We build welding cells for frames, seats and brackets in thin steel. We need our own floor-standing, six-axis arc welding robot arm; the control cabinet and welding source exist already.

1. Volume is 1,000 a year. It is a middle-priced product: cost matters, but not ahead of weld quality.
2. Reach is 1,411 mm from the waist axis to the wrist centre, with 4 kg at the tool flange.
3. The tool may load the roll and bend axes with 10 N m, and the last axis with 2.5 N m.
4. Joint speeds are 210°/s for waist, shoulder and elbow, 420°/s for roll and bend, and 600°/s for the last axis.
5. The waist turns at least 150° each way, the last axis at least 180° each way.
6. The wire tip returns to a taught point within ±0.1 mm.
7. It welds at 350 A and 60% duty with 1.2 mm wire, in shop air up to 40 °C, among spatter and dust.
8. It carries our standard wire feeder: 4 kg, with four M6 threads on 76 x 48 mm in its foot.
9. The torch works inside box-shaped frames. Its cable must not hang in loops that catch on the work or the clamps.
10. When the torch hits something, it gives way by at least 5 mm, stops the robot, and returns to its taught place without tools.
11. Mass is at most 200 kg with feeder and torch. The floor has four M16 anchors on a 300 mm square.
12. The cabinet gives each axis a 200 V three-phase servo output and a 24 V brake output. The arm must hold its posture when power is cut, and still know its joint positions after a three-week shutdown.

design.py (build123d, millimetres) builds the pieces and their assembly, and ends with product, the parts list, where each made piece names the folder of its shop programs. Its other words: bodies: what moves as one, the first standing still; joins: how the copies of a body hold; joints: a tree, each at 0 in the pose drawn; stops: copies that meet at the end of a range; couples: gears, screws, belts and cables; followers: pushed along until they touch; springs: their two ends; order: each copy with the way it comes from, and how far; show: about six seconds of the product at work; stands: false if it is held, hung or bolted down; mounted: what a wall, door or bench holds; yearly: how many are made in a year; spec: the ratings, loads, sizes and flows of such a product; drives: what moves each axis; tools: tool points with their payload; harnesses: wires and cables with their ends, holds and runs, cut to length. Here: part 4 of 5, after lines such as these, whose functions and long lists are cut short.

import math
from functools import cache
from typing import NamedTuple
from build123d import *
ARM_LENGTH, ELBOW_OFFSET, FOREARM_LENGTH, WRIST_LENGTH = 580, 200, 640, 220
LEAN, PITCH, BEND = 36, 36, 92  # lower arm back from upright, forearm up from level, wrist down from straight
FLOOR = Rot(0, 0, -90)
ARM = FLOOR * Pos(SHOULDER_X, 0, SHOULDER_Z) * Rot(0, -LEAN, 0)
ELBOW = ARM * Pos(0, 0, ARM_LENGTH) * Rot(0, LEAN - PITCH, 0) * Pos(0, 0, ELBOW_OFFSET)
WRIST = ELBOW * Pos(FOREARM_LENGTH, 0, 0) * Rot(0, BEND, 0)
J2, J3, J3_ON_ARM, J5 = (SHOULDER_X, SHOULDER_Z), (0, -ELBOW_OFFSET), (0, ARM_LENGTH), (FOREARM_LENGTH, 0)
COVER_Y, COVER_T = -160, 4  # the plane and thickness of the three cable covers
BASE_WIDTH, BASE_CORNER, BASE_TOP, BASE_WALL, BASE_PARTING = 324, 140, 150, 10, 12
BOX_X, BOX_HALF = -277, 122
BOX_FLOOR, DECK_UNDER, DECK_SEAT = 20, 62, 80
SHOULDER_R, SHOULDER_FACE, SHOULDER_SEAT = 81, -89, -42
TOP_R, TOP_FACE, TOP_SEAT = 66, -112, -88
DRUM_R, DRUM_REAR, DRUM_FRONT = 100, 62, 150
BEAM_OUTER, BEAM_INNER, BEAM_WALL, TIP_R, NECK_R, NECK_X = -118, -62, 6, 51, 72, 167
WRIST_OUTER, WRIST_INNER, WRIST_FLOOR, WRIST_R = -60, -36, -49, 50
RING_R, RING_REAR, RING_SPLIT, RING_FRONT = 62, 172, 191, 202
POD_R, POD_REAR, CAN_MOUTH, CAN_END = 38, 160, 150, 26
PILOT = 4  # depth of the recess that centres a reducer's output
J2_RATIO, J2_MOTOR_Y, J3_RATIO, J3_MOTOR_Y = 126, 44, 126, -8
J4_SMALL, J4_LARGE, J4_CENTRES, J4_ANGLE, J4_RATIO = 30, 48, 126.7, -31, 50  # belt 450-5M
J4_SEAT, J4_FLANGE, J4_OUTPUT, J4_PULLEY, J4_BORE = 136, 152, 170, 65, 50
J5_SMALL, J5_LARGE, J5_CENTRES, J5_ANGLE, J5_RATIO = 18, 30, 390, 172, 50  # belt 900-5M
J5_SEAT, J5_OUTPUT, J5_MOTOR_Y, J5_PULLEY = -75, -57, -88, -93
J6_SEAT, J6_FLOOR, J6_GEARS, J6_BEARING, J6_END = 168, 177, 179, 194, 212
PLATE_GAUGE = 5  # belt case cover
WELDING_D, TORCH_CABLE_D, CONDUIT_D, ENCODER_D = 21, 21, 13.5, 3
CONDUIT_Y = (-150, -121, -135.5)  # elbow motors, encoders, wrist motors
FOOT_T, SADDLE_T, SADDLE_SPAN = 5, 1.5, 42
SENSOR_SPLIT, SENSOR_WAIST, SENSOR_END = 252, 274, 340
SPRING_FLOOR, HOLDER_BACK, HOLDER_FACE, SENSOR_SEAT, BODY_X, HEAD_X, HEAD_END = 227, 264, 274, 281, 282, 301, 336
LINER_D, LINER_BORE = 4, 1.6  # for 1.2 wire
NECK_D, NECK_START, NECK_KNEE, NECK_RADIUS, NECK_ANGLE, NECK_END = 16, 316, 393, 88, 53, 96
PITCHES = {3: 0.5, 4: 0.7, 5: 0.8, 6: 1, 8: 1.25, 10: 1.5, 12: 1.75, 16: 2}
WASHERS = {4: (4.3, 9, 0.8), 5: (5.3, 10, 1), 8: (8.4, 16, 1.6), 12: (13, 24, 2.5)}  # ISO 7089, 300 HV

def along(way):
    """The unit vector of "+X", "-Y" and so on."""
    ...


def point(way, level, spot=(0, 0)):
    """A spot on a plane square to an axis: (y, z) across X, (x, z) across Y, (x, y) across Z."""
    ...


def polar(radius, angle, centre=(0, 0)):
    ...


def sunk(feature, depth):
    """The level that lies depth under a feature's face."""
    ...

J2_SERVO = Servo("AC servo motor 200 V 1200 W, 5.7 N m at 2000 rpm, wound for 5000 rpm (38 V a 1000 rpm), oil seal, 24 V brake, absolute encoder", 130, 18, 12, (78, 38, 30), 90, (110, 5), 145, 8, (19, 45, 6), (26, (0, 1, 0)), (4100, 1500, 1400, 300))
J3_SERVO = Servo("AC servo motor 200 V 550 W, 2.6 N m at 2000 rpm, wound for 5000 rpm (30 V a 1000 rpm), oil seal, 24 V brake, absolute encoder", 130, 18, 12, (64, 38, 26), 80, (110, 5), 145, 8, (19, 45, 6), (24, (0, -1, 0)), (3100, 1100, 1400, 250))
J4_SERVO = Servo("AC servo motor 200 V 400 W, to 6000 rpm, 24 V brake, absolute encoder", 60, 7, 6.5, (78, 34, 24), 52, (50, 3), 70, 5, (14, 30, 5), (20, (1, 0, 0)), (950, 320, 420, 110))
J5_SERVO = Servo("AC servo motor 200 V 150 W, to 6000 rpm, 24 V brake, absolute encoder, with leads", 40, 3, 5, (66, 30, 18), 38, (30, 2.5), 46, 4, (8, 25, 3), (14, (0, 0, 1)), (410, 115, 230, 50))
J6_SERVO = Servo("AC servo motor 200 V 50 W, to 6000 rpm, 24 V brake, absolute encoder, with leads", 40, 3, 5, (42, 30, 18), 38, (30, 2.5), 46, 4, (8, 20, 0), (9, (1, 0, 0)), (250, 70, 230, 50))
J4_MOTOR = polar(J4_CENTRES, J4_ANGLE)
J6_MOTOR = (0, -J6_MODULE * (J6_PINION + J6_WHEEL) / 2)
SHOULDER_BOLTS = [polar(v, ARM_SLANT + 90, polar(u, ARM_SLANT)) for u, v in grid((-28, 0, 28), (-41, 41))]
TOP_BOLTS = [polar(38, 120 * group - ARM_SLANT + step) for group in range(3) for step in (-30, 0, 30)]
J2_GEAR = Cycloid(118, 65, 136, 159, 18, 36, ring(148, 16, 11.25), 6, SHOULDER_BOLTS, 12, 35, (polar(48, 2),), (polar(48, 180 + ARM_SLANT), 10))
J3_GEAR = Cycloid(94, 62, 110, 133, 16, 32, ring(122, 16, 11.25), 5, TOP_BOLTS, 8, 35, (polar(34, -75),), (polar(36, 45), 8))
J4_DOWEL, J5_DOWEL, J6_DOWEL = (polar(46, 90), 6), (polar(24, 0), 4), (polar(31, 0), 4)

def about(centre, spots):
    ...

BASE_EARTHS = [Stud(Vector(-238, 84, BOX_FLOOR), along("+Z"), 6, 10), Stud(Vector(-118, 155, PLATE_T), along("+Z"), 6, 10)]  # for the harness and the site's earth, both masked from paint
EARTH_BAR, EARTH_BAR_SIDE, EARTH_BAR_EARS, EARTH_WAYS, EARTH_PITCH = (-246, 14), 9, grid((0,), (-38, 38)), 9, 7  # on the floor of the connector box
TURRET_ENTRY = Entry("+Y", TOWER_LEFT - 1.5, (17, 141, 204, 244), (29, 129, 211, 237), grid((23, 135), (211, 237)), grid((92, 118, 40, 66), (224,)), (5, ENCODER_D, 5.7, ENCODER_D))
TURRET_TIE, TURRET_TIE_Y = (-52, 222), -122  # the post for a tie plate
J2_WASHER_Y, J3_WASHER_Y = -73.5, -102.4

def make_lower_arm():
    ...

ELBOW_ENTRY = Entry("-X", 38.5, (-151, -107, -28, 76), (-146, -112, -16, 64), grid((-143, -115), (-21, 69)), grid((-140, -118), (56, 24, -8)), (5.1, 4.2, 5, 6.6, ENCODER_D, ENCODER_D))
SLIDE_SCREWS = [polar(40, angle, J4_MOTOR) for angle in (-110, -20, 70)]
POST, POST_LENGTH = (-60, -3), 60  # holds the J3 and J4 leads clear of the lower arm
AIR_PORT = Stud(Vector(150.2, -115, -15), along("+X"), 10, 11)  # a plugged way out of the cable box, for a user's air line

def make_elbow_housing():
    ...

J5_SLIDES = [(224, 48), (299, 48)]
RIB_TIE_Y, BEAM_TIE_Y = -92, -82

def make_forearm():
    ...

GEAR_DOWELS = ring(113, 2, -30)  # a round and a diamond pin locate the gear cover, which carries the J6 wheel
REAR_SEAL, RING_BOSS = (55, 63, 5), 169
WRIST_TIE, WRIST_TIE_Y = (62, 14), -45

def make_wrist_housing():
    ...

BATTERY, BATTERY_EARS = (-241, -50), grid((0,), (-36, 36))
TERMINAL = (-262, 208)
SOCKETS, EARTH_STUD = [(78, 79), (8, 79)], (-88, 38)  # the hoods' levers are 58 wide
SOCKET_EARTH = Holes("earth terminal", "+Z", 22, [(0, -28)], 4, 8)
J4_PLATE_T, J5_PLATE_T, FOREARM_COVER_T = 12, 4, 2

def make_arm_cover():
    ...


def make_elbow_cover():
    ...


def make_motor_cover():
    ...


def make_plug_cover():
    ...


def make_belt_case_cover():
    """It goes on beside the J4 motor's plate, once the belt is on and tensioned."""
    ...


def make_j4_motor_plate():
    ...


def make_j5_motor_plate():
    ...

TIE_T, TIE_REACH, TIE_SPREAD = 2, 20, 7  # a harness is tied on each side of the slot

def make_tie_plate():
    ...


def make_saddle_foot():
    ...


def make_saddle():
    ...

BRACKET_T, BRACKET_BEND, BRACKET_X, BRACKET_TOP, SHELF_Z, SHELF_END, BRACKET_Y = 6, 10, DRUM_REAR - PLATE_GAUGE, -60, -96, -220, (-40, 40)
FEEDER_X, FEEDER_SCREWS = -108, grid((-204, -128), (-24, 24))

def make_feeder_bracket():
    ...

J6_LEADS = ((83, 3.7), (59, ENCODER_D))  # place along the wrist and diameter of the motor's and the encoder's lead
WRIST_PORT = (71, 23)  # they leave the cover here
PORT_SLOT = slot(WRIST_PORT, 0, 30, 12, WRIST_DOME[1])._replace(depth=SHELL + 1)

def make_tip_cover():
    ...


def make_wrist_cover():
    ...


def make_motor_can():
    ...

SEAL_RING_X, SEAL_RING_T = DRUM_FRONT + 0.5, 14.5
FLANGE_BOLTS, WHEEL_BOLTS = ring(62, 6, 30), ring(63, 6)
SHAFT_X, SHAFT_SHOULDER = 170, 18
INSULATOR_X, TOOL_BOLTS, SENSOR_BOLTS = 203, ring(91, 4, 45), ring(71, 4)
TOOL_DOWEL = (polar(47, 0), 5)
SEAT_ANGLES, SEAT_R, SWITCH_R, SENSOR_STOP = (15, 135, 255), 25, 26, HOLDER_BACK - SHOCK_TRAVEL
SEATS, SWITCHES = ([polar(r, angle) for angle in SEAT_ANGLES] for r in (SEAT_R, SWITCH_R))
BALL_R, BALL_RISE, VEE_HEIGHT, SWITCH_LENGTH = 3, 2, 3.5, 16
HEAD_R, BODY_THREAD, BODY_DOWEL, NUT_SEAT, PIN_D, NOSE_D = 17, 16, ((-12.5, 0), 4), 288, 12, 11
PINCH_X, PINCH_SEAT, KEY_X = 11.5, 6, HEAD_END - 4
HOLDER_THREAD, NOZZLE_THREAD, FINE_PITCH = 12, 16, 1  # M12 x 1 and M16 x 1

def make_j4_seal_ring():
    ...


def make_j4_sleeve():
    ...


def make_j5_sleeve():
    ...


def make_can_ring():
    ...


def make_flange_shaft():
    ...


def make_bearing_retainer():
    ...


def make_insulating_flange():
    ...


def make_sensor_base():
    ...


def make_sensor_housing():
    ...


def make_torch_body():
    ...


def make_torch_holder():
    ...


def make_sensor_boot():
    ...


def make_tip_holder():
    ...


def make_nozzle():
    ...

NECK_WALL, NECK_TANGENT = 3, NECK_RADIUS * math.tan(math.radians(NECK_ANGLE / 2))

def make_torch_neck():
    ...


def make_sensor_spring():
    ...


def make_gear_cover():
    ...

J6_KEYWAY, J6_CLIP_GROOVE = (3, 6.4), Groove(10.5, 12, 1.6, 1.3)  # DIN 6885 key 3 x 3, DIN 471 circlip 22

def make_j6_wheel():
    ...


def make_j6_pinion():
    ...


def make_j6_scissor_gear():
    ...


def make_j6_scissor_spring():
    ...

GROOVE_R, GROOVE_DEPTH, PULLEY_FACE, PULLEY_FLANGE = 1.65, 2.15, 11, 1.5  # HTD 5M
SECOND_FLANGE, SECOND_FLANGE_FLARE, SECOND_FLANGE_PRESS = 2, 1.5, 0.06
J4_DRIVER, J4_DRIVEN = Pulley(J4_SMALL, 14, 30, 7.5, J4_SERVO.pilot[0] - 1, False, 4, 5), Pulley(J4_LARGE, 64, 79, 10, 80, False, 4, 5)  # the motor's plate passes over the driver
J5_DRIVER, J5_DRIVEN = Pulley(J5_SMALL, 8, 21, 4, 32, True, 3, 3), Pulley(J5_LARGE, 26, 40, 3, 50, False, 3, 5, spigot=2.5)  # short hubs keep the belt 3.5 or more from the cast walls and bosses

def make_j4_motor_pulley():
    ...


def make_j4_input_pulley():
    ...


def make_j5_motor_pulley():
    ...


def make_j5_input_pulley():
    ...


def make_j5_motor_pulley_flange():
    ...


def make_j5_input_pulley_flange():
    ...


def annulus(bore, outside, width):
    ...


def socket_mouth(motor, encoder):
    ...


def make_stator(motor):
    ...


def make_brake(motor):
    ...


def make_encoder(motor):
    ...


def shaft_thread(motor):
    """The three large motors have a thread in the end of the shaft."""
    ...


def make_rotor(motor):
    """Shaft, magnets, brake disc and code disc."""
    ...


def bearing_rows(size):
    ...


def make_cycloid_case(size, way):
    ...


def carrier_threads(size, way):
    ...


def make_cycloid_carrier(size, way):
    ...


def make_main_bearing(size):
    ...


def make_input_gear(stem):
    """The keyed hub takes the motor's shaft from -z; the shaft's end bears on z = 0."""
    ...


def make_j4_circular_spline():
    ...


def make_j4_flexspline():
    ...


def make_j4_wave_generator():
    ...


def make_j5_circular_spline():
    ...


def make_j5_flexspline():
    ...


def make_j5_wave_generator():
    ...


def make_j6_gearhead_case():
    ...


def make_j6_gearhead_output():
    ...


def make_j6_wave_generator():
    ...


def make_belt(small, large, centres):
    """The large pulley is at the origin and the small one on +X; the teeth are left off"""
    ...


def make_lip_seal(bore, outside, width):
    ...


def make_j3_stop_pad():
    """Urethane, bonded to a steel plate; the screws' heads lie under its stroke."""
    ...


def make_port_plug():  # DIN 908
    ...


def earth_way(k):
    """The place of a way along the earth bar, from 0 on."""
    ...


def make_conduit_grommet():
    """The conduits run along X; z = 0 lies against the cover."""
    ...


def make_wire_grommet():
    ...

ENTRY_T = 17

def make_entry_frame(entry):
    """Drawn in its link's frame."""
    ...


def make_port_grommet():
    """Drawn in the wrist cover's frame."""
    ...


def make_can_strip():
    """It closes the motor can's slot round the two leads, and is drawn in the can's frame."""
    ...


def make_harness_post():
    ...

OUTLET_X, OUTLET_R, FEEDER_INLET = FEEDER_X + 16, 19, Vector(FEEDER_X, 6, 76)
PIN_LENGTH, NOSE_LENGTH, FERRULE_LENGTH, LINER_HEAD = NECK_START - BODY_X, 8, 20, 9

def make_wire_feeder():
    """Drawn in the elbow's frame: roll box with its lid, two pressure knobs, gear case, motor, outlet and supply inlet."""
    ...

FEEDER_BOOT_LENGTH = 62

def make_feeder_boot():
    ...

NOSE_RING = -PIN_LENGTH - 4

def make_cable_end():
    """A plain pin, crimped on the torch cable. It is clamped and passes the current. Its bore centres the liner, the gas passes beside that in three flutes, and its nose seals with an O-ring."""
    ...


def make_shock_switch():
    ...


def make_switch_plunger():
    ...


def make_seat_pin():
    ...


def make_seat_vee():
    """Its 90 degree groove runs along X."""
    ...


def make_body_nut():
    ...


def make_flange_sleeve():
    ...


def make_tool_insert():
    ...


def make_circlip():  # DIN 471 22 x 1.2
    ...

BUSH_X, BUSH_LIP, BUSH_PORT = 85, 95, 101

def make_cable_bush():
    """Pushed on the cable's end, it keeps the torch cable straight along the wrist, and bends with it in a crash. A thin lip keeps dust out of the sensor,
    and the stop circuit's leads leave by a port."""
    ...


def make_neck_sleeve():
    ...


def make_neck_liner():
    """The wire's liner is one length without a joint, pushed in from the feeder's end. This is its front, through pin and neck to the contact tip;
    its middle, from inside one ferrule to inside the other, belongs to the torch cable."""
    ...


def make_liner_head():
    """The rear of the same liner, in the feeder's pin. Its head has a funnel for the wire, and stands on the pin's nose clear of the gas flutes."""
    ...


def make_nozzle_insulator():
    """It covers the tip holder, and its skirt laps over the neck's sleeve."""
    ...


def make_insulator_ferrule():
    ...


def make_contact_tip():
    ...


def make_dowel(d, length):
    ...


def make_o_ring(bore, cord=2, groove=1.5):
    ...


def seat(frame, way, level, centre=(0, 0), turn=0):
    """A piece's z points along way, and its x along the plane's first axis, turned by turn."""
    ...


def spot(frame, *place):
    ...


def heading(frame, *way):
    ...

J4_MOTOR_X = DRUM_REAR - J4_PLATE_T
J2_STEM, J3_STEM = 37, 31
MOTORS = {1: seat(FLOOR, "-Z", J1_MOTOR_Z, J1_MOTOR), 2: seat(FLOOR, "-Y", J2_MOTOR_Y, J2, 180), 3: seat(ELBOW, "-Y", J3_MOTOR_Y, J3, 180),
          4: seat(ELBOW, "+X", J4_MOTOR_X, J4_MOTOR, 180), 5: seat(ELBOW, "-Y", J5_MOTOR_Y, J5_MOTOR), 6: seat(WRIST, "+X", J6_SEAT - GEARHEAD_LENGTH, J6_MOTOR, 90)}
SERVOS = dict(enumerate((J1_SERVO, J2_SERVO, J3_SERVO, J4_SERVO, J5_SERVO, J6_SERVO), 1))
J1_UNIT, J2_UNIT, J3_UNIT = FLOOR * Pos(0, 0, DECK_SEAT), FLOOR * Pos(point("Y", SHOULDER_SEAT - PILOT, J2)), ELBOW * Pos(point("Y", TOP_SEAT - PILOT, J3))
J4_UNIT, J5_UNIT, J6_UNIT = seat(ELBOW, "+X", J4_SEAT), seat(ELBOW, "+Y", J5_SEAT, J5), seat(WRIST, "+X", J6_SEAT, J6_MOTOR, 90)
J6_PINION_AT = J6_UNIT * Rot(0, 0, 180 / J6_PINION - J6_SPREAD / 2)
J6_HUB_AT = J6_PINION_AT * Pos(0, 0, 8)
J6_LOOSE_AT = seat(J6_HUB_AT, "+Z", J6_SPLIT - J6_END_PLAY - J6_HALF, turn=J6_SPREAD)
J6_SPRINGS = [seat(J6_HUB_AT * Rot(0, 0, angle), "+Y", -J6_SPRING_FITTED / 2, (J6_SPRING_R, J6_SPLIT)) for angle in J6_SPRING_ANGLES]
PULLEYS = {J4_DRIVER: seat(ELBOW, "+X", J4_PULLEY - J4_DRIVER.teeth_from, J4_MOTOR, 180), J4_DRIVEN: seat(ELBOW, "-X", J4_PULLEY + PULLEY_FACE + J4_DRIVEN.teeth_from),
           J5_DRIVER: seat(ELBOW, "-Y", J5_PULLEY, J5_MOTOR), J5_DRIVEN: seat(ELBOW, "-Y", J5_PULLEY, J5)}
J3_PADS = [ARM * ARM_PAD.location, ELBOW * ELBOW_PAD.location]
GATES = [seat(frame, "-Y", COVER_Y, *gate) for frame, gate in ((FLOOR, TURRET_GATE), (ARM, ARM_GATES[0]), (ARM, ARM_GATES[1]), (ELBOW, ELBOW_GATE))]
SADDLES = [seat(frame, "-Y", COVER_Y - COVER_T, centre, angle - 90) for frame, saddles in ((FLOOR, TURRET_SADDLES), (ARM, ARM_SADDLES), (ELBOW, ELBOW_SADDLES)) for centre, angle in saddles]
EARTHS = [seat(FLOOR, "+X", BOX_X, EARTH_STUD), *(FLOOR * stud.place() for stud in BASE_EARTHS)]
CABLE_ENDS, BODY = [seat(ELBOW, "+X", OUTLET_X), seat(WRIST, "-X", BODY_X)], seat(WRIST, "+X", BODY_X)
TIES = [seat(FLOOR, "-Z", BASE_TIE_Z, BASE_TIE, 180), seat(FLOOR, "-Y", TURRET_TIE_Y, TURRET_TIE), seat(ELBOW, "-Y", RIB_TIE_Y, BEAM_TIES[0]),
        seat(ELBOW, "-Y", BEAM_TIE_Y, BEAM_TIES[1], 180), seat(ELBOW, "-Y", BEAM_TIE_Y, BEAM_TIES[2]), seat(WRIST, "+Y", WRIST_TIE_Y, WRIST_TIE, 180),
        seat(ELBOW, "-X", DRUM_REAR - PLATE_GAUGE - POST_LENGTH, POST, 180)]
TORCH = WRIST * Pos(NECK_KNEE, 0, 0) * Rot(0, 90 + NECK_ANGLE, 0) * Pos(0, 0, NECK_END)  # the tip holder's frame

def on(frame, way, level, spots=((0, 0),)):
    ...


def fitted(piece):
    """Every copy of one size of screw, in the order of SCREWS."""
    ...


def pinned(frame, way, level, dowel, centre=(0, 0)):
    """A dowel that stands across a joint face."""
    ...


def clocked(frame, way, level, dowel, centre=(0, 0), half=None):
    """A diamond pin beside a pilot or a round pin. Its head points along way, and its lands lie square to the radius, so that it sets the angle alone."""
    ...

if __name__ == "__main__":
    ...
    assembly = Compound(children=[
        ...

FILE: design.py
        FLOOR * make_entry_frame(TURRET_ENTRY),  # Turret entry frame-1
        J2_UNIT * make_cycloid_case(J2_GEAR, "-Y"),  # J2 reducer case-1
        J2_UNIT * Rot(0, -LEAN, 0) * make_cycloid_carrier(J2_GEAR, "-Y"),  # J2 reducer carrier-1
        *[seat(J2_UNIT, "+Y", row) * make_main_bearing(J2_GEAR) for row in bearing_rows(J2_GEAR)],  # J2 main bearing
        seat(J2_UNIT, "+Y", J2_GEAR.flange_to + 4.4) * make_o_ring(J2_GEAR.body),  # J2 O-ring-1
        MOTORS[2] * Pos(0, 0, J2_SERVO.shaft[1]) * make_input_gear(J2_STEM),  # J2 input gear-1
        *[seat(MOTORS[axis], "+Z", 6) * make_lip_seal(32, 52, 8) for axis in (2, 3)],  # Input seal
        MOTORS[2] * make_stator(J2_SERVO),  # J2 stator-1
        MOTORS[2] * make_rotor(J2_SERVO),  # J2 rotor-1
        MOTORS[2] * make_brake(J2_SERVO),  # J2 brake-1
        MOTORS[2] * make_encoder(J2_SERVO),  # J2 encoder-1
        ARM * make_lower_arm(),  # Lower arm-1
        clocked(ARM, "+Y", SHOULDER_SEAT - PILOT, J2_GEAR.dowel),  # J2 dowel-1
        clocked(ARM, "+Y", TOP_SEAT - PILOT, J3_GEAR.dowel, J3_ON_ARM),  # J3 dowel-1
        *[place * annulus(*WASHERS[12]) for place in on(ARM, "-Y", J2_WASHER_Y, SHOULDER_BOLTS)],  # Washer M12
        *[place * annulus(*WASHERS[8]) for place in on(ARM, "-Y", J3_WASHER_Y, about(J3_ON_ARM, TOP_BOLTS))],  # Washer M8
        seat(ARM, "-Y", COVER_Y) * make_arm_cover(),  # Arm cover-1
        *[place * make_j3_stop_pad() for place in J3_PADS],  # J3 stop pad
        J3_UNIT * make_cycloid_case(J3_GEAR, "-Y"),  # J3 reducer case-1
        J3_UNIT * Rot(0, PITCH - LEAN, 0) * make_cycloid_carrier(J3_GEAR, "-Y"),  # J3 reducer carrier-1
        *[seat(J3_UNIT, "+Y", row) * make_main_bearing(J3_GEAR) for row in bearing_rows(J3_GEAR)],  # J3 main bearing
        seat(J3_UNIT, "+Y", J3_GEAR.flange_to + 4.4) * make_o_ring(J3_GEAR.body),  # J3 O-ring-1
        MOTORS[3] * Pos(0, 0, J3_SERVO.shaft[1]) * make_input_gear(J3_STEM),  # J3 input gear-1
        MOTORS[3] * make_stator(J3_SERVO),  # J3 stator-1
        MOTORS[3] * make_rotor(J3_SERVO),  # J3 rotor-1
        MOTORS[3] * make_brake(J3_SERVO),  # J3 brake-1
        MOTORS[3] * make_encoder(J3_SERVO),  # J3 encoder-1
        ELBOW * make_elbow_housing(),  # Elbow housing-1
        seat(ELBOW, "-Y", COVER_Y) * make_elbow_cover(),  # Elbow cover-1
        ELBOW * AIR_PORT.place() * make_port_plug(),  # Port plug-1
        ELBOW * make_entry_frame(ELBOW_ENTRY),  # Elbow entry frame-1
        seat(ELBOW, "+X", DRUM_REAR - PLATE_GAUGE) * make_belt_case_cover(),  # Belt case cover-1
        seat(ELBOW, "-X", DRUM_REAR - PLATE_GAUGE, POST) * make_harness_post(),  # Harness post-1
        ELBOW * make_feeder_bracket(),  # Feeder bracket-1
        ELBOW * make_wire_feeder(),  # Wire feeder-1
        seat(ELBOW, "+X", J4_MOTOR_X, J4_MOTOR) * make_j4_motor_plate(),  # J4 motor plate-1
        *[place * annulus(*WASHERS[5]) for place in on(ELBOW, "-X", J4_MOTOR_X, SLIDE_SCREWS)],  # Washer M5
        MOTORS[4] * make_stator(J4_SERVO),  # J4 stator-1
        MOTORS[4] * make_rotor(J4_SERVO),  # J4 rotor-1
        MOTORS[4] * make_brake(J4_SERVO),  # J4 brake-1
        MOTORS[4] * make_encoder(J4_SERVO),  # J4 encoder-1
        PULLEYS[J4_DRIVER] * make_j4_motor_pulley(),  # J4 motor pulley-1
        PULLEYS[J4_DRIVEN] * make_j4_input_pulley(),  # J4 input pulley-1
        seat(ELBOW, "+X", J4_PULLEY + 1, turn=J4_ANGLE) * make_belt(J4_DRIVER, J4_DRIVEN, J4_CENTRES),  # J4 belt-1
        J4_UNIT * make_j4_circular_spline(),  # J4 circular spline-1
        J4_UNIT * make_j4_flexspline(),  # J4 flexspline-1
        J4_UNIT * make_j4_wave_generator(),  # J4 wave generator-1
        seat(ELBOW, "+X", SEAL_RING_X) * make_j4_seal_ring(),  # J4 seal ring-1
        seat(ELBOW, "-X", J4_FLANGE + 10) * make_lip_seal(119.98, 140, 10),  # J4 seal-1
        seat(ELBOW, "-X", J4_OUTPUT + 3) * make_j4_sleeve(),  # J4 sleeve-1
        ELBOW * make_forearm(),  # Forearm-1
        clocked(ELBOW, "-X", J4_OUTPUT, J4_DOWEL),  # J4 dowel-1
        ELBOW * make_wire_grommet(),  # Wire grommet-1
        seat(ELBOW, "-Y", BEAM_OUTER) * make_motor_cover(),  # Motor cover-1
        seat(ELBOW, "-Y", BEAM_OUTER) * make_plug_cover(),  # Plug cover-1
        seat(ELBOW, "-Y", BEAM_OUTER, J5) * make_tip_cover(),  # Tip cover-1
        seat(ELBOW, "-Y", J5_MOTOR_Y) * make_j5_motor_plate(),  # J5 motor plate-1
        *[place * annulus(*WASHERS[4]) for place in on(ELBOW, "-Y", J5_MOTOR_Y - J5_PLATE_T, J5_SLIDES)],  # Washer M4
        MOTORS[5] * make_stator(J5_SERVO),  # J5 stator-1
        MOTORS[5] * make_rotor(J5_SERVO),  # J5 rotor-1
        MOTORS[5] * make_brake(J5_SERVO),  # J5 brake-1
        MOTORS[5] * make_encoder(J5_SERVO),  # J5 encoder-1
        PULLEYS[J5_DRIVER] * make_j5_motor_pulley(),  # J5 motor pulley-1
        PULLEYS[J5_DRIVEN] * make_j5_input_pulley(),  # J5 input pulley-1
        seat(PULLEYS[J5_DRIVER], "+Z", J5_DRIVER.teeth_from - SECOND_FLANGE) * make_j5_motor_pulley_flange(),  # J5 motor pulley flange-1
        seat(PULLEYS[J5_DRIVEN], "-Z", J5_DRIVEN.teeth_from + PULLEY_FACE + SECOND_FLANGE) * make_j5_input_pulley_flange(),  # J5 input pulley flange-1
        seat(ELBOW, "-Y", J5_PULLEY - J5_DRIVEN.teeth_from - 0.7, J5, J5_ANGLE) * make_belt(J5_DRIVER, J5_DRIVEN, J5_CENTRES),  # J5 belt-1
        J5_UNIT * make_j5_circular_spline(),  # J5 circular spline-1
        seat(WRIST, "+Y", J5_SEAT) * make_j5_flexspline(),  # J5 flexspline-1
        J5_UNIT * make_j5_wave_generator(),  # J5 wave generator-1
        seat(WRIST, "-Y", J5_OUTPUT + 2) * make_j5_sleeve(),  # J5 sleeve-1
        WRIST * make_wrist_housing(),  # Wrist housing-1
        clocked(WRIST, "-Y", J5_OUTPUT, J5_DOWEL),  # J5 dowel-1
        seat(WRIST, "+Y", WRIST_INNER) * make_wrist_cover(),  # Wrist cover-1
        seat(WRIST, "+Y", WRIST_INNER) * make_port_grommet(),  # Port grommet-1
        seat(WRIST, "-X", POD_REAR, J6_MOTOR) * make_can_ring(),  # Can ring-1
        seat(WRIST, "-X", CAN_MOUTH, J6_MOTOR) * make_motor_can(),  # Motor can-1
        seat(WRIST, "-X", CAN_MOUTH, J6_MOTOR) * make_can_strip(),  # Can strip-1
        MOTORS[6] * make_stator(J6_SERVO),  # J6 stator-1
        MOTORS[6] * make_rotor(J6_SERVO),  # J6 rotor-1
        MOTORS[6] * make_brake(J6_SERVO),  # J6 brake-1
        MOTORS[6] * make_encoder(J6_SERVO),  # J6 encoder-1
        J6_UNIT * make_j6_gearhead_case(),  # J6 gearhead case-1
        J6_UNIT * make_j6_wave_generator(),  # J6 wave generator-1
        J6_PINION_AT * make_j6_gearhead_output(),  # J6 gearhead output-1
        J6_HUB_AT * make_j6_pinion(),  # J6 pinion-1
        J6_LOOSE_AT * make_j6_scissor_gear(),  # J6 scissor gear-1
        *[place * make_j6_scissor_spring() for place in J6_SPRINGS],  # J6 scissor spring
        seat(J6_HUB_AT, "+Z", J6_CLIP_GROOVE.level + 0.1) * make_circlip(),  # J6 circlip-1
        J6_PINION_AT * Pos(0, 0, 15.5) * annulus(4.3, 15, 1),  # J6 pinion washer-1
        seat(WRIST, "+X", RING_SPLIT - 6, GEAR_DOWELS[0]) * make_dowel(4, 12),  # Gear cover dowel-1
        clocked(WRIST, "+X", RING_SPLIT, (GEAR_DOWELS[1], 4), half=6),  # Gear cover diamond pin-1
        seat(WRIST, "+X", J6_FLOOR - REAR_SEAL[2]) * make_lip_seal(*REAR_SEAL),  # J6 rear seal-1
        seat(WRIST, "+X", RING_SPLIT) * make_gear_cover(),  # Gear cover-1
        seat(WRIST, "+X", J6_BEARING) * annulus(70, 77.9, 8),  # J6 bearing inner ring-1
        seat(WRIST, "+X", J6_BEARING) * annulus(78, 86, 8),  # J6 bearing outer ring-1
        seat(WRIST, "+X", RING_FRONT) * make_bearing_retainer(),  # Bearing retainer-1
        seat(WRIST, "-X", RING_FRONT + 6) * make_lip_seal(75, 85, 4.5),  # J6 seal-1
        seat(WRIST, "+X", J6_GEARS) * make_j6_wheel(),  # J6 wheel-1
        seat(WRIST, "+X", SHAFT_X) * make_flange_shaft(),  # Flange shaft-1
        pinned(WRIST, "+X", J6_END, J6_DOWEL),  # J6 dowel-1
        seat(WRIST, "+X", BUSH_X, turn=SEAT_ANGLES[0]) * make_cable_bush(),  # Torch cable bush-1
        seat(WRIST, "+X", INSULATOR_X) * make_insulating_flange(),  # Insulating flange-1
        *[place * make_flange_sleeve() for place in on(WRIST, "+X", WRIST_LENGTH - 4.5, FLANGE_BOLTS)],  # Flange sleeve
        *[place * make_tool_insert() for place in on(WRIST, "+X", WRIST_LENGTH - 7, TOOL_BOLTS)],  # Tool insert
        pinned(WRIST, "+X", WRIST_LENGTH, TOOL_DOWEL),  # Tool dowel-1
        seat(WRIST, "+X", WRIST_LENGTH) * make_sensor_base(),  # Sensor base-1
        *[place * make_shock_switch() for place in on(WRIST, "+X", SENSOR_STOP, SWITCHES)],  # Shock switch
        *[place * make_switch_plunger() for place in on(WRIST, "+X", SENSOR_STOP, SWITCHES)],  # Shock switch plunger
        seat(WRIST, "+X", SPRING_FLOOR) * make_sensor_spring(),  # Sensor spring-1
        seat(WRIST, "+X", SENSOR_SPLIT) * make_sensor_housing(),  # Sensor housing-1
        seat(WRIST, "+X", SENSOR_WAIST) * make_sensor_boot(),  # Sensor boot-1
        *[seat(WRIST, "-X", SENSOR_SEAT, place, -angle) * make_seat_vee() for place, angle in zip(SEATS, SEAT_ANGLES)],  # Seat vee
        *[place * make_seat_pin() for place in on(WRIST, "+X", HOLDER_FACE, SEATS)],  # Seat pin
        seat(WRIST, "+X", HOLDER_BACK) * make_torch_holder(),  # Torch holder-1
        BODY * make_torch_body(),  # Torch body-1
        pinned(WRIST, "+X", HEAD_X, BODY_DOWEL),  # Body dowel-1
        seat(WRIST, "-X", NUT_SEAT) * make_body_nut(),  # Body nut-1
        *[place * make_cable_end() for place in CABLE_ENDS],  # Torch cable end
        *[place * Pos(0, 0, NOSE_RING) * make_o_ring(NOSE_D, 1.5, 1.2) for place in CABLE_ENDS],  # Gas O-ring
        CABLE_ENDS[0] * make_liner_head(),  # Liner head-1
        seat(ELBOW, "+X", FEEDER_X) * make_feeder_boot(),  # Feeder boot-1
        WRIST * Pos(NECK_START, 0, 0) * make_torch_neck(),  # Torch neck-1
        seat(WRIST, "-Y", NECK_WALL - NECK_D / 2, (KEY_X, 0)) * make_dowel(4, 6),  # Neck key-1
        WRIST * Pos(NECK_START, 0, 0) * make_neck_sleeve(),  # Neck sleeve-1
        WRIST * Pos(NECK_START, 0, 0) * make_neck_liner(),  # Neck liner-1
        TORCH * make_tip_holder(),  # Tip holder-1
        TORCH * make_nozzle_insulator(),  # Nozzle insulator-1
        TORCH * make_insulator_ferrule(),  # Insulator ferrule-1
        TORCH * Pos(0, 0, 70) * make_contact_tip(),  # Contact tip-1
        TORCH * Pos(0, 0, 40) * make_nozzle(),  # Nozzle-1
        *[place * make_conduit_grommet() for place in GATES],  # Conduit grommet
        *[place * make_saddle_foot() for place in SADDLES],  # Saddle foot
        *[place * Pos(0, 0, FOOT_T) * make_saddle() for place in SADDLES],  # Saddle
        *[place * make_tie_plate() for place in TIES],  # Tie plate
        *fitted("Screw M3x6"),  # Screw M3x6
        *fitted("Screw M3x8"),  # Screw M3x8
        *fitted("Screw M3x10"),  # Screw M3x10
        *fitted("Screw M3x18"),  # Screw M3x18
        *fitted("Screw M4x8"),  # Screw M4x8
        *fitted("Screw M4x10"),  # Screw M4x10
        *fitted("Screw M4x12"),  # Screw M4x12
        *fitted("Screw M4x16"),  # Screw M4x16
        *fitted("Screw M4x25"),  # Screw M4x25
        *fitted("Screw M5x8"),  # Screw M5x8
        *fitted("Screw M5x12"),  # Screw M5x12
        *fitted("Screw M5x16"),  # Screw M5x16
        *fitted("Screw M5x18"),  # Screw M5x18
        *fitted("Screw M5x22"),  # Screw M5x22
        *fitted("Screw M5x30"),  # Screw M5x30
        *fitted("Screw M6x16"),  # Screw M6x16
        *fitted("Screw M6x18"),  # Screw M6x18
        *fitted("Screw M6x30"),  # Screw M6x30
        *fitted("Screw M6x45"),  # Screw M6x45
        *fitted("Screw M6x50"),  # Screw M6x50
        *fitted("Screw M8x25"),  # Screw M8x25
        *fitted("Screw M8x35"),  # Screw M8x35
        *fitted("Screw M8x45"),  # Screw M8x45
        *fitted("Screw M10x35"),  # Screw M10x35
        *fitted("Screw M12x50"),  # Screw M12x50
        *fitted("Set screw M3x5"),  # Set screw M3x5
        *fitted("Set screw M4x5"),  # Set screw M4x5
        *fitted("Set screw M5x5"),  # Set screw M5x5
        *fitted("Set screw M6x6"),  # Set screw M6x6
        *fitted("Set screw M8x8"),  # Set screw M8x8
        *fitted("Set screw M10x10"),  # Set screw M10x10
        *fitted("Button screw M3x12"),  # Button screw M3x12
    ])


# ================================================================ wiring
# The controller's cabinet holds the six servo amplifiers, the brake outputs and the stop circuit, which cuts the amplifiers and drops the brakes.
# Rail                      source                     load                                         way
# 3 x 200 V                 one amplifier an axis      J1 4.4, J2 9.1, J3 5.2, J4 2.6, J5 1.6,      Power socket, harness "Motor power"
#                                                      J6 0.7 A; three times that for seconds
# Protective earth          the controller's earth     base, connector plate and six motors         Power socket's leading contact, "Earthing", Earth bar, "Motor power"
# 24 V, switched            one brake output an axis   0.25 to 0.8 A a brake                        Power socket, "Motor power"
# 5 V, 0.6 A, RS-485        amplifiers' encoder inputs six absolute encoders, 0.1 A each            Signal socket, "Signal link", board (1.1 A fuse), "Encoders"
# 3.6 V                     Battery                    the encoders' turn counters                  "Battery lead", board (diode), "Encoders"
# Arc current, gas          welding source             350 A at 60 % duty, 271 A without end        Welding terminal, "Welding supply", feeder, "Torch cable"
# 24 V, 3 A                 welding source             feeder motor and gas valve                   Welding terminal, "Welding supply"
# 24 V, 20 mA               stop circuit               three shock switches in series               "Shock switches", "Torch cable", feeder, "Welding supply"
# Screens (FG)              the controller's earth     a drain wire in each encoder cable           a contact in every plug; the board's spacers bond them to the base
CONDUIT, EARTH_WIRE = "conduit 10", "2.5 mm2 green-yellow"
GAS_HOSE = "TPC polyester elastomer hose"  # for 120 C: it lies among the arc's cores


def hold(copy, frame, place, way, kind="by"):
    return {kind: copy, "at": spot(frame, *place), "along": heading(frame, *way)}


def tie(copy, frame, place, way):
    return hold(copy, frame, place, way, "tie")


def fork(frame, place, way):
    return {"at": spot(frame, *place), "along": heading(frame, *way)}


def end(copy, by, frame, place, out, **more):
    return {"on": copy, "by": by, "at": spot(frame, *place), "out": heading(frame, *out), **more}


def via(frame, *places):
    return [spot(frame, *place) for place in places]


def motor_end(axis, encoder):
    """The four large motors have sockets, the wrist's two have leads."""
    kind = {"by": ("M17 6", "M12 8")[encoder], "keyed": "by the length of its branch"} if axis <= 4 else {"by": "lead", "row": heading(MOTORS[axis], 0, 1, 0), "pitch": 0.5}
    return end(f"J{axis} {'encoder' if encoder else 'brake'}-1", frame=MOTORS[axis], place=socket_mouth(SERVOS[axis], encoder), out=SERVOS[axis].sockets[1], **kind)


def inline(by, mates, body, frame, place, out, row):
    """One half of a plug pair."""
    return {"by": by, "mates": mates, "body": body, "at": spot(frame, *place), "out": heading(frame, *out), "row": heading(frame, *row), "keyed": "by the length of its branch"}


# Both are wire-to-wire pairs: Molex Micro-Fit 43025 in 43020 for the motors, Hirose DF11-6DS-2C in DF11-6DEP-2C for the encoders
WRIST_PLUGS = ("Micro-Fit 2x3", "DF11 2x3")


def lead_name(axis, side, part="lead"):
    return f"J{axis} {('motor', 'encoder')[side]} {part}"

def forearm_plug(axis, side, on_lead):
    """The leads of J5 part from the arm's harnesses under the motor cover, the links to J6 under the plug cover."""
    place, to_motor, part = (((334, -76, 44 + 12 * side), (-1, 0.7, 0), "lead"), ((472, BEAM_TIE_Y - 7, 19 - 14 * side), (1, 0, 0), "link"))[axis - 5]
    mates = f"{('Motor power', 'Encoders')[side]}.motor {axis}" if on_lead else f"{lead_name(axis, side, part)}.plug"
    return inline(WRIST_PLUGS[side], mates, "forearm", ELBOW, place, Vector(to_motor) * (1 if on_lead else -1), (0, 0, 1))


def wrist_plug(side, on_lead):
    """The leads of J6 part from the links under the wrist cover."""
    mates = f"{lead_name(6, side, 'link')}.wrist plug" if on_lead else f"{lead_name(6, side)}.plug"
    return inline(WRIST_PLUGS[side], mates, "wrist", WRIST, (84, WRIST_TIE_Y + 5, WRIST_TIE[1] + (1 - 2 * side) * TIE_SPREAD), (1 if on_lead else -1, 0, 0), (0, 0, 1))


def arm_ends(side):
    return {f"motor {axis}": motor_end(axis, side) if axis <= 4 else forearm_plug(axis, side, False) for axis in SERVOS}


def shock_plug(mates, way):
    return inline("PicoBlade 2", mates, "flange", WRIST, (205, *polar(19, SEAT_ANGLES[0])), (way, 0, 0), (0, *polar(1, SEAT_ANGLES[0] + 90)))


def socket_end(name, place):
    """Its crimped contacts are pushed into the insert."""
    return end(name, "heavy-duty 42", FLOOR, (BOX_X + 11, *place), (1, 0, 0), drawn=name, amps=10, fitted_in_place=True, keyed="by coding pins")


def board_end(ref):
    return {"board": "Encoder board-1", "ref": ref, "keyed": "by its number of pins"}


def earth_bar_end(*ways):
    return end("Earth bar-1", "ferrule", FLOOR, (EARTH_BAR[0] + EARTH_BAR_SIDE / 2, EARTH_BAR[1] + earth_way(sum(ways) / len(ways)), BOX_FLOOR + EARTH_BAR_SIDE / 2), (1, 0, 0),
               row=heading(FLOOR, 0, 1, 0), pitch=EARTH_PITCH)


def covered(cover, *way):
    return {"via": list(way), "cover": cover}


def entry_hold(copy, frame, entry, k):
    return hold(copy, frame, point(entry.way, sunk(entry, -ENTRY_T / 2), entry.leads[k]), along(entry.way))


def plate_tie(k, hand, half):
    """hand: the side of the plate's slot; half: of the bundle."""
    return tie(f"Tie plate-{k}", TIES[k - 1], (TIE_REACH, hand * TIE_SPREAD, TIE_T + half), (1, 0, 0))


def arm_holds(side):
    """Side 0 is the power harness, side 1 the encoders'."""
    s = 1 - 2 * side
    return {"base": plate_tie(1, s, 5), "turret": plate_tie(2, -s, 5), "rib": plate_tie(3, s, 3.2), "beam": plate_tie(4, -s, 1.7),
            **{f"gate {k}{'abc'[lane]}": hold(f"Conduit grommet-{k}", gate, (0, 0, COVER_Y - CONDUIT_Y[lane]), (1, 0, 0)) for k, gate in enumerate(GATES, 1) for lane in ((0, 2), (1,))[side]},
            **{f"entry {axis}": entry_hold("Turret entry frame-1", FLOOR, TURRET_ENTRY, 2 * axis - 2 + side) for axis in (1, 2)},
            **{f"entry {axis}": entry_hold("Elbow entry frame-1", ELBOW, ELBOW_ENTRY, 5 - axis + 3 * side) for axis in (3, 4, 5)},
            **{f"post {axis}": tie("Tie plate-7", TIES[6], (TIE_REACH, up * TIE_SPREAD, TIE_T / 2 + s * (TIE_T / 2 + 2.5)), (1, 0, 0)) for axis, up in ((3, -1), (4, 1))},
            "bracket": tie("Feeder bracket-1", ELBOW, (-58 - 16 * side, 16, SHELF_Z + 2.5), (0, 1, 0))}


def up_the_arm(lane, start):
    """From the turret's tie plate to the elbow's box, in a conduit across the axis of J2 and of J3."""
    y, gates = CONDUIT_Y[lane], [f"gate {k}{'abc'[lane]}" for k in (1, 2, 3, 4)]
    return [covered("braid", "turret", start, *via(FLOOR, (50, (y - 129) / 2, 228)), gates[0]),
            covered(CONDUIT, gates[0], 338, *via(FLOOR, (132, y, 338), (158, y, 420), (120, y, 488)), gates[1]),
            covered("braid", gates[1], 312, *via(ARM, (-56, y, 300)), gates[2]),
            covered(CONDUIT, gates[2], 306, *via(ARM, (-4, y, ARM_LENGTH + 4)), gates[3])]


def arm_runs(side):
    """Outside the castings the motors' wires lie in a closed sleeve; each encoder's cable has its own jacket."""
    s, entry_y, z = 1 - 2 * side, ELBOW_ENTRY.leads[3 * side][0], TURRET_TIE[1] + (2 * side - 1) * TIE_SPREAD
    x1, x2 = TURRET_ENTRY.leads[side][0], TURRET_ENTRY.leads[2 + side][0]
    mine = lambda power, encoders: (power, encoders)[side]
    branch = lambda *way: mine(covered("sleeve", *way), list(way))
    elbow, wrist = mine(("gate 4a", "gate 4c"), ("gate 4b", "gate 4b"))
    return [
        covered("braid", "base", mine(540, 520), *via(FLOOR, (-45, 10 * s, 22), (0, 6 * s, 70), (0, 6 * s, 190), (-30 - 8 * s, -12 + 12 * s, 250), (-98 - 8 * s, -76, 240 - 6 * s)), "turret"),
        branch("turret", mine(270, 295), *via(FLOOR, (x1 - 30, -100, z), (x1, -20, 224)), "entry 1", mine(135, 185), *via(FLOOR, (x1 + 8, 95, 262 + 10 * side)), "motor 1"),
        branch("turret", mine(225, 250), *via(FLOOR, (x2 - 15, -95, z), (x2, -20, 224)), "entry 2", mine(205, 240), *via(FLOOR, (x2 + 20, 125 + 28 * side, 268)), "motor 2"),
        *mine(up_the_arm(0, 143) + up_the_arm(2, 140), up_the_arm(1, 136)),
        branch(elbow, 145, *via(ELBOW, (112, entry_y, -32), (80, entry_y, -8)), "entry 3", mine(80, 56), "post 3", mine(148, 162), "bracket", mine(86, 126), "motor 3"),
        branch(elbow, 180, *via(ELBOW, (120, entry_y, -16), (84, entry_y, 22)), "entry 4", mine(85, 61), "post 4", *mine([130], [182, *via(ELBOW, (-2, -44, 6))]), "motor 4"),
        covered("sleeve", wrist, 215, *via(ELBOW, (126, entry_y, 0), (88, entry_y, 52)), "entry 5", mine(530, 545),
                *via(ELBOW, (-30 - 6 * s, -80, 42), (0, -22, 16 + 6 * s), (60, 3 * s - 15, 9 + 5 * s), (185, 3 * s - 15, 9 + 5 * s), (238, -49, 2.6 * s - 3), (284, -94, 4 + 7 * s)), "rib"),
        ["rib", mine(80, 115), *via(ELBOW, (358 + 8 * side, -88, 28)), "motor 5"],
        ["rib", 109, "beam", mine(41, 45), "motor 6"]]


# wire size and rated amps of each motor, and of its brake; no earth core in the arm is under AWG18, which keeps the wrist within 0.09 ohm of the socket
MOTOR_WIRES = {1: (18, 4.4, 24, 0.45), 2: (16, 9.1, 24, 0.8), 3: (18, 5.2, 24, 0.8), 4: (22, 2.6, 24, 0.35), 5: (24, 1.6, 26, 0.25), 6: (26, 0.7, 26, 0.25)}
ENCODER_CORES = (("red", 0.1), ("black", 0.1), ("orange", 0.0001), ("grey", 0), ("blue", 0.02), ("white", 0.02))
SIGNAL_PINS = ["VIN", "GND", *(f"D{axis}{line}" for axis in SERVOS for line in "AB"), *["FG"] * len(SERVOS)]


def encoder_pins(axis):
    return ["+5V", "GND", "VBAT", "FG", f"D{axis}A", f"D{axis}B"]


def board_pin(axis):
    return "board low" if axis <= 3 else "board high", 6 * ((axis - 1) % 3) + 1


def motor_wires(axis, start, first, finish, earth=None, earth_gauge=18):
    """earth: the terminal on which the earth core starts, if it doesn't start beside the others."""
    gauge, amps, brake_gauge, brake_amps = MOTOR_WIRES[axis]
    cores = [(f"U{axis}", gauge, "red", amps), (f"V{axis}", gauge, "white", amps), (f"W{axis}", gauge, "black", amps), ("PE", min(gauge, earth_gauge), "green-yellow", 0),
             (f"BRAKE{axis}", brake_gauge, "orange", brake_amps), (f"BRAKE{axis}_0V", brake_gauge, "blue", brake_amps)]
    return [[net, earth if earth and net == "PE" else f"{start}.{first + k}", f"{finish}.{1 + k}", f"AWG{size} PTFE {colour}", load] for k, (net, size, colour, load) in enumerate(cores)]


def encoder_cable(axis, start, first, finish):
    """Supply, battery and data lie under one screen; the grey core is its drain wire."""
    return {"kind": "6x0.08 twisted screened robot cable", "d": ENCODER_D, "from": start, "to": finish,
            "cores": [[net, str(first + k), str(1 + k), *core] for k, (net, core) in enumerate(zip(encoder_pins(axis), ENCODER_CORES))]}


def data_pair(axis):
    pins = ((2 * axis + 1, "blue", 0.02), (2 * axis + 2, "white", 0.02), (SIGNAL_PINS.index("FG") + axis, "grey", 0))
    return {"kind": "3x0.14 twisted screened robot cable", "d": 2.6, "from": "socket", "to": "board", "cores": [[SIGNAL_PINS[pin - 1], str(pin), str(pin), *core] for pin, *core in pins]}


def wrist_link(side):
    """A wearing part with a plug at each end carries J6's wires along the J5 axis. Its fine wires have no jacket, and are tied with the wrist straight:
    the 93 that lie on the axis twist by 1450 degrees a metre, of the 1740 that the stiffest bears."""
    s = 1 - 2 * side
    way = ["plug", (41, 43)[side], "tip", 264, *via(ELBOW, (566, -100, 14 - 8 * side), (590, -120, 10 - 6 * side), (620, -127, 2 * s), *((FOREARM_LENGTH, y, 2 * s) for y in (-110, -80, -50))),
           *via(WRIST, (16, -34, 12 - 8 * side)), "wrist", (35, 39)[side], "wrist plug"]
    signals = [[net, f"plug.{k}", f"wrist plug.{k}", f"AWG28 PTFE {colour}", amps] for k, (net, (colour, amps)) in enumerate(zip(encoder_pins(6), ENCODER_CORES), 1)]
    return {"name": lead_name(6, side, "link"), "after": "Conduit grommet-1", "ends": {"plug": forearm_plug(6, side, True), "wrist plug": wrist_plug(side, False)},
            "holds": {"tip": plate_tie(5, s, 1.6), "wrist": plate_tie(6, s, 1.6)}, "runs": [covered("twisted", *way)],
            "wires": signals if side else motor_wires(6, "plug", 1, "wrist plug", earth_gauge=22)}


def motor_lead(axis, side):
    """The wrist motors' own leads cross no joint; those of J6 pass the can and the wrist cover."""
    x, z, holds = J6_LEADS[side][0], -WRIST_PORT[1], {}
    way = ["plug", (85, 108)[side], "motor"]
    if axis == 6:
        holds = {"strip": hold("Can strip-1", MOTORS[6], socket_mouth(J6_SERVO, side) + (6, 0, 0), (1, 0, 0)), "port": hold("Port grommet-1", WRIST, (x, WRIST_INNER + PORT_SLOT.level - 1, z), (0, 1, 0))}
        loop = (((104, -38, 19), (118, -34, 0), (102, -36, -20)), ((106, -42, 8), (125, -44, -9), (106, -44, -27), (80, -44, -24)))[side]
        way = ["plug", (90, 138)[side], *via(WRIST, *loop), "port", 39, "strip", 6, "motor"]
    return {"name": lead_name(axis, side), "after": "Conduit grommet-1", "ends": {"plug": wrist_plug(side, True) if axis == 6 else forearm_plug(axis, side, True), "motor": motor_end(axis, side)}, "holds": holds,
            **({"runs": [way], "cables": [encoder_cable(axis, "plug", 1, "motor")]} if side else {"runs": [covered("sleeve", *way)], "wires": motor_wires(axis, "plug", 1, "motor")})}


SADDLE_Y = COVER_Y - COVER_T - FOOT_T - WELDING_D / 2
SPLICE_ANGLES = {2: SEAT_ANGLES[0] + 60, 3: SEAT_ANGLES[0] - 60}  # midway between the shock sensor's switches
HARNESSES = [
    # Both are built and tested on the bench with their motor plugs, which pass the waist's tube and the windows under the split entry frames.
    # The split grommets are closed round the conduits and pushed home with them
    {"name": "Motor power", "after": "Conduit grommet-1",
     "ends": {"socket": socket_end("Power socket-1", SOCKETS[0]), "earth bar": earth_bar_end(*SERVOS), **arm_ends(0)},
     "holds": {**arm_holds(0), "fork": fork(FLOOR, (-176, 16, 42), (1, -0.4, -0.45))},
     "runs": [covered("braid", "socket", 144, *via(FLOOR, (-222, 70, 90), (-204, 36, 66)), "fork", 60, "base"), ["earth bar", 70, *via(FLOOR, (-214, 14, 29), (-194, 21, 44)), "fork"], *arm_runs(0)],
     "wires": [wire for axis in SERVOS for wire in motor_wires(axis, "socket", 6 * axis - 5, f"motor {axis}", f"earth bar.{axis}")]},
    # The robot's earth comes in by the socket's own earth contact alone, which makes first and breaks last
    {"name": "Earthing", "after": "Conduit grommet-1",
     "ends": {"socket": end("Power socket-1", "ferrule", seat(FLOOR, "+X", BOX_X - COVER_T, SOCKETS[0]), (*SOCKET_EARTH.spots[0], SOCKET_EARTH.level), (0, 0, 1)), "bar": earth_bar_end(7)},
     "runs": [["socket", 110, *via(FLOOR, (-222, 72, 52), (-206, 50, 38)), "bar"]], "wires": [["PE", "socket.1", "bar.1", EARTH_WIRE]]},
    {"name": "Base bond", "after": "Conduit grommet-1",
     "ends": {"ring": end("Earth screw-2", "ring M6", FLOOR, BASE_EARTHS[0].at, (1, 0, 0), row=heading(FLOOR, 0, 0, 1)), "bar": earth_bar_end(8)},
     "runs": [["ring", 75, *via(FLOOR, (-208, 64, 24)), "bar"]], "wires": [["PE", "ring.1", "bar.1", EARTH_WIRE]]},
    {"name": "Plate bond", "after": "Conduit grommet-1",
     "ends": {"ring": end("Earth screw-1", "ring M6", EARTHS[0], (0, 0, 0), (1, 0, 0), row=heading(EARTHS[0], 0, 0, 1)), "bar": earth_bar_end(0)},
     "runs": [["ring", 135, *via(FLOOR, (-256, -54, 38), (-222, -46, 28), (-208, -28, 25)), "bar"]], "wires": [["PE", "ring.1", "bar.1", EARTH_WIRE]]},
    {"name": "Encoders", "after": "Conduit grommet-1",
     "ends": {"board low": board_end("J2"), "board high": board_end("J3"), **arm_ends(1)},
     "holds": {**arm_holds(1), "fork": fork(FLOOR, (-180, -24, 44), (1, 0.4, -0.35))},
     "runs": [["board low", 134, *via(FLOOR, (-232, -78, 56), (-206, -62, 44)), "fork"], ["board high", 152, *via(FLOOR, (-216, -54, 112), (-208, -40, 70)), "fork"], covered("braid", "fork", 62, "base"), *arm_runs(1)],
     "cables": [encoder_cable(axis, *board_pin(axis), f"motor {axis}") for axis in SERVOS]},
    *(motor_lead(axis, side) for axis in (5, 6) for side in (0, 1)), *(wrist_link(side) for side in (0, 1)),
    {"name": "Signal link", "after": "Encoder board-1",
     "ends": {"socket": socket_end("Signal socket-1", SOCKETS[1]), "board": board_end("J1")},
     "runs": [["socket", 110, *via(FLOOR, (-222, -14, 83)), "board"]],
     "wires": [["VIN", "socket.1", "board.1", "AWG22 PTFE red", 0.6], ["GND", "socket.2", "board.2", "AWG22 PTFE black", 0.6]],
     "cables": [data_pair(axis) for axis in SERVOS]},
    {"name": "Battery lead", "after": "@connector plate",
     "ends": {"cell": end("Battery-1", "lead", FLOOR, (BATTERY[0] + 10, BATTERY[1] - 10, BASE_TOP - 18), (0, 0, -1), row=heading(FLOOR, 0, 1, 0), pitch=2), "board": board_end("J4")},
     "runs": [covered("twisted", "cell", 130, *via(FLOOR, (-208, -68, 86), (-232, -82, 94)), "board")],
     "wires": [["CELL", "cell.1", "board.1", "AWG26 red", 0.001], ["GND", "cell.2", "board.2", "AWG26 black", 0.001]]},
    {"name": "Welding supply", "after": "Wire feeder-1",
     "ends": {"terminal": end("Welding terminal-1", "mould", FLOOR, (TERMINAL[0] + 46, SADDLE_Y, TERMINAL[1] - 2), (1, 0, -0.2)), "feeder": end("Wire feeder-1", "mould", ELBOW, FEEDER_INLET, (1, 0, 0))},
     "holds": {f"saddle {k}": hold(f"Saddle-{k}", place, (0, 0, FOOT_T + WELDING_D / 2), (0, 1, 0)) for k, place in enumerate(SADDLES, 1)},
     "runs": [covered("sleeve", "terminal", 278, *via(FLOOR, (-126, SADDLE_Y, 192), (-43, SADDLE_Y, 191)), "saddle 1",
                      412, *via(FLOOR, (137, SADDLE_Y, 367), (152, SADDLE_Y, 440), (97, SADDLE_Y, 502)), "saddle 2", 240, "saddle 3",
                      356, *via(ARM, (-16, SADDLE_Y, ARM_LENGTH + 10)), "saddle 4", 122, *via(ELBOW, (108, SADDLE_Y, 5)), "saddle 5",
                      300, *via(ELBOW, (25, -170, 86), (-15, -120, 90), (-50, -30, 82)), "feeder")],
     "wires": [*(["ARC", f"terminal.{k}", f"feeder.{k}", "16 mm2 silicone black", 68] for k in (1, 2, 3, 4)),
               *([net, f"terminal.{k}", f"feeder.{k}", wire, amps] for k, (net, wire, amps) in enumerate((
                   ("FEED+", "AWG18 PTFE red", 3), ("FEED-", "AWG18 PTFE black", 3), ("VALVE", "AWG24 PTFE orange", 0.2), ("VALVE_0V", "AWG24 PTFE blue", 0.2),
                   ("SHOCK1", "AWG26 PTFE white", 0.02), ("SHOCK2", "AWG26 PTFE brown", 0.02)), 5))],
     "cables": [{"kind": f"{GAS_HOSE} 6x4", "d": 6, "from": "terminal", "to": "feeder"}]},
    # A torsion cable, and a wearing part: eight fine-stranded cores, two thin gas hoses and the stop circuit's pair lie loose in the sleeve, round the wire's liner, which is free to turn
    # in the torch's pin. J4 and J6 together twist it by up to 480 degrees a metre; each member bears 500 or more. The pair leaves the sleeve before each pin, to plugs of its own
    {"name": "Torch cable", "after": "@shock sensor",
     "ends": {**{name: end(f"Torch cable end-{k}", "mould", place, (0, 0, FERRULE_LENGTH), (0, 0, 1), drawn=f"Torch cable end-{k}") for k, (name, place) in enumerate(zip(("feeder", "torch"), CABLE_ENDS), 1)},
              "stop": end("Wire feeder-1", "M8 3", ELBOW, (FEEDER_X, 0, -34), (1, 0, 0)), "sensor": shock_plug("Shock switches.plug", -1)},
     "holds": {"boot": hold("Feeder boot-1", ELBOW, (FEEDER_X + FEEDER_BOOT_LENGTH - 4, 0, 0), (1, 0, 0)),
               **{name: hold("Torch cable bush-1", WRIST, (BUSH_X + x, 0, 0), (1, 0, 0)) for name, x in (("bush", 5), ("port", BUSH_PORT))}},
     "runs": [covered("sleeve", "feeder", 22, "boot", 836, *via(ELBOW, (60, 6, -4), (200, 6, -8), (320, 0, 22), (420, -16, 58), (520, -16, 54), (608, 0, 10)), "bush", BUSH_PORT - 5, "port"),
              ["port", 76, "torch"], ["port", 36, "sensor"], ["boot", 92, *via(ELBOW, (-34, 0, -6), (-30, 0, -22), (-48, 0, -34)), "stop"]],
     "wires": [*(["ARC", f"feeder.{k}", f"torch.{k}", "6 mm2 silicone black", 34] for k in range(1, 9)),
               ["SHOCK1", "stop.1", "sensor.1", "AWG26 silicone white", 0.02], ["SHOCK2", "stop.3", "sensor.2", "AWG26 silicone brown", 0.02]],
     "cables": [{"kind": kind, "d": d, "from": "feeder", "to": "torch"} for kind, d in (("wire liner: jacketed, coiled steel hose 4x1.6", LINER_D), *[(f"{GAS_HOSE} 4x2.5, torsion grade", 4)] * 2)]},
    # Once the switches are screwed in and set, their leads are spliced in series, and the plug's housing goes on
    {"name": "Shock switches", "after": "@sensor base",
     "ends": {"plug": {**shock_plug("Torch cable.sensor", 1), "fitted_in_place": True},
              **{f"switch {k}": end(f"Shock switch-{k}", "lead", WRIST, (SENSOR_STOP - SWITCH_LENGTH, *polar(SWITCH_R, angle)), (-1, 0, 0), row=heading(WRIST, 0, *polar(1, angle + 90)), pitch=1.2)
                 for k, angle in enumerate(SEAT_ANGLES, 1)},
              **{f"splice {k}": {"by": "splice", "body": "flange", "fitted_in_place": True, **fork(WRIST, (216, *polar(20, angle)), (0, *polar(1, angle + 90)))} for k, angle in SPLICE_ANGLES.items()}},
     "holds": {"fork": fork(WRIST, (215, *polar(20, SEAT_ANGLES[0])), (1, 0, 0))},
     "runs": [["plug", 8, "fork", 28, "switch 1"], *(["fork", 26, f"splice {k}", 42, f"switch {k}"] for k in SPLICE_ANGLES)],
     "wires": [[net, start, finish, "AWG26 PTFE white", 0.02] for net, start, finish in (
         ("SHOCK1", "plug.1", "switch 2.1"), ("LOOP1", "switch 2.2", "splice 2.1"), ("LOOP1", "splice 2.1", "switch 1.1"),
         ("LOOP2", "switch 1.2", "splice 3.1"), ("LOOP2", "splice 3.1", "switch 3.1"), ("SHOCK2", "switch 3.2", "plug.2"))]}]


# ================================================================ the product
WHITE, BLUE, BLACK, STEEL = "#eeeadf paint", "#1b2468 paint", "#141216 paint", "steel"
A356 = "aluminium A356"  # in the T6 temper; the washers of J2 and J3 press on it with 180 MPa
BAR, SHEET, TEMPERED = "aluminium 6061-T6", "steel DC01", "alloy steel 42CrMo4"
S235, S355 = "mild steel S235", "structural steel S355"
MADE = {
    "Base": ("cast iron", BLUE), "Turret": ("cast iron", WHITE), "Lower arm": (A356, WHITE), "Elbow housing": (A356, WHITE), "Forearm": (A356, WHITE), "Wrist housing": (A356, WHITE),
    "Connector plate": (S235, BLUE), "Base lid": (S235, BLUE), "Turret cover": (S235, WHITE), "Arm cover": (S235, WHITE), "Elbow cover": (S235, WHITE),
    "Motor cover": ("aluminium 5052-H32", WHITE), "Plug cover": ("aluminium 5052-H32", WHITE), "Belt case cover": ("aluminium 5052-H32", WHITE),
    "J4 motor plate": (BAR, "aluminium"), "J5 motor plate": (S235, "zinc steel"), "Feeder bracket": (S355, BLACK), "J1 stop lug": (S355, "zinc steel"), "J1 stop pin": (S355, "zinc steel"),
    "Saddle foot": (S235, WHITE), "Saddle": (SHEET, "zinc steel"), "Tie plate": (SHEET, "zinc steel"),
    "Tip cover": ("PC-ABS V0", "#eeeadf plastic"), "Wrist cover": ("PC-ABS V0", "#eeeadf plastic"), "Motor can": ("PC-ABS V0", "#eeeadf plastic"),
    "Cable tube": (BAR, "aluminium"), "J4 seal ring": (BAR, WHITE), "J4 sleeve": ("acetal (POM)", "black plastic"), "J5 sleeve": ("acetal (POM)", "black plastic"),
    "J1 wheel": (TEMPERED, STEEL), "J1 pinion": (TEMPERED, STEEL), "J6 wheel": (TEMPERED, STEEL), "J6 pinion": (TEMPERED, STEEL),
    "J6 scissor gear": (TEMPERED, STEEL), "J6 scissor spring": ("spring steel", STEEL),
    "J4 motor pulley": (BAR, "aluminium"), "J4 input pulley": (BAR, "aluminium"), "J5 motor pulley": (BAR, "aluminium"), "J5 input pulley": (BAR, "aluminium"),
    "J5 motor pulley flange": (BAR, "aluminium"), "J5 input pulley flange": (BAR, "aluminium"),
    "Gear cover": (BAR, WHITE), "Can ring": (BAR, WHITE), "Bearing retainer": (BAR, "aluminium"), "Flange shaft": (TEMPERED, "blackened steel"),
    "Insulating flange": ("phenolic laminate", "black plastic"), "Sensor base": (BAR, BLACK), "Sensor housing": (BAR, BLACK), "Sensor spring": ("spring steel", STEEL),
    "Torch body": ("brass C360", "nickel"), "Torch neck": ("copper", "nickel"), "Tip holder": ("brass C360", "brass"),
    "Torch holder": ("phenolic laminate", "black plastic"), "Sensor boot": ("silicone", "black rubber"), "Feeder boot": ("silicone", "black rubber"),
    "Nozzle": ("copper", "nickel"), "Encoder board": ("FR4", "green plastic")}


def folder(piece):
    return piece.lower().replace(" ", "_")


def thread(d, start, end, male=False, pitch=0):
    return {"male": male, "d": d, "pitch": pitch or PITCHES[d], "from": list(start), "to": list(end)}


def threads(holes):
    return [thread(holes.d, point(holes.way, holes.level, place), point(holes.way, sunk(holes, holes.depth), place)) for place in holes.spots]


def stud(d, length):
    return [thread(d, (0, 0, 0), (0, 0, -length), True)]


def fine(d, start, end, male=False):
    return thread(d, (0, 0, start), (0, 0, end), male, FINE_PITCH)


TORCH_THREADS = {"Torch body": [fine(BODY_THREAD, 0, 8, True)], "Tip holder": [fine(HOLDER_THREAD, 40, 26, True)], "Nozzle": [fine(NOZZLE_THREAD, 3, 14)]}


def made(piece, material, finish):
    return {"folder": folder(piece), "material": material, "finish": finish, **({"threads": TORCH_THREADS[piece]} if piece in TORCH_THREADS else {})}


def bought(name, finish, grams, tapped_holes=(), material="steel"):
    return {"bought": name, "finish": finish, "material": material, "grams": grams, **({"threads": tapped_holes} if tapped_holes else {})}


def diamond_pin(d, length):
    return {"bought": f"straight diamond locating pin {d} x {length}, hardened and ground, press-fit shank", "finish": STEEL, "material": "steel"}


def servo_pieces(axis, motor):
    parts = zip(("stator", "rotor", "brake", "encoder"), (BLACK, STEEL, BLACK, BLACK), motor.grams)
    return {f"J{axis} {part}": bought(f"{motor.name}; its encoder draws at most 0.1 mA from the backup battery", finish, grams, threads(shaft_thread(motor)) if part == "rotor" else ()) for part, finish, grams in parts}


def cycloid_pieces(axis, name, size, way, case, carrier, bearing):
    return {f"J{axis} reducer case": bought(name, STEEL, case), f"J{axis} reducer carrier": bought(name, STEEL, carrier, threads(carrier_threads(size, way))),
            f"J{axis} main bearing": bought(name, "chrome", bearing), f"J{axis} O-ring": {"bought": f"ORING {size.body - 3}x2", "material": "rubber NBR"}}


J1_REDUCER = "hollow cycloidal reducer size 50C, ratio 32.54, 490 N m, with angular-contact main bearings and centre gear"
J2_REDUCER = f"cycloidal reducer size 42N, ratio {J2_RATIO}, 412 N m at 15 rpm, 573 at 5, 1029 peak, with angular-contact main bearings and input gear"
J3_REDUCER = f"cycloidal reducer size 25N, ratio {J3_RATIO}, 245 N m at 15 rpm, 341 at 5, 612 peak, with angular-contact main bearings and input gear"
J4_REDUCER = "hollow strain wave reducer size 40, ratio 50, bore 56, with crossed-roller bearing"
J5_REDUCER = "sealed hollow strain wave reducer size 20, ratio 50, bore 19, with crossed-roller bearing"
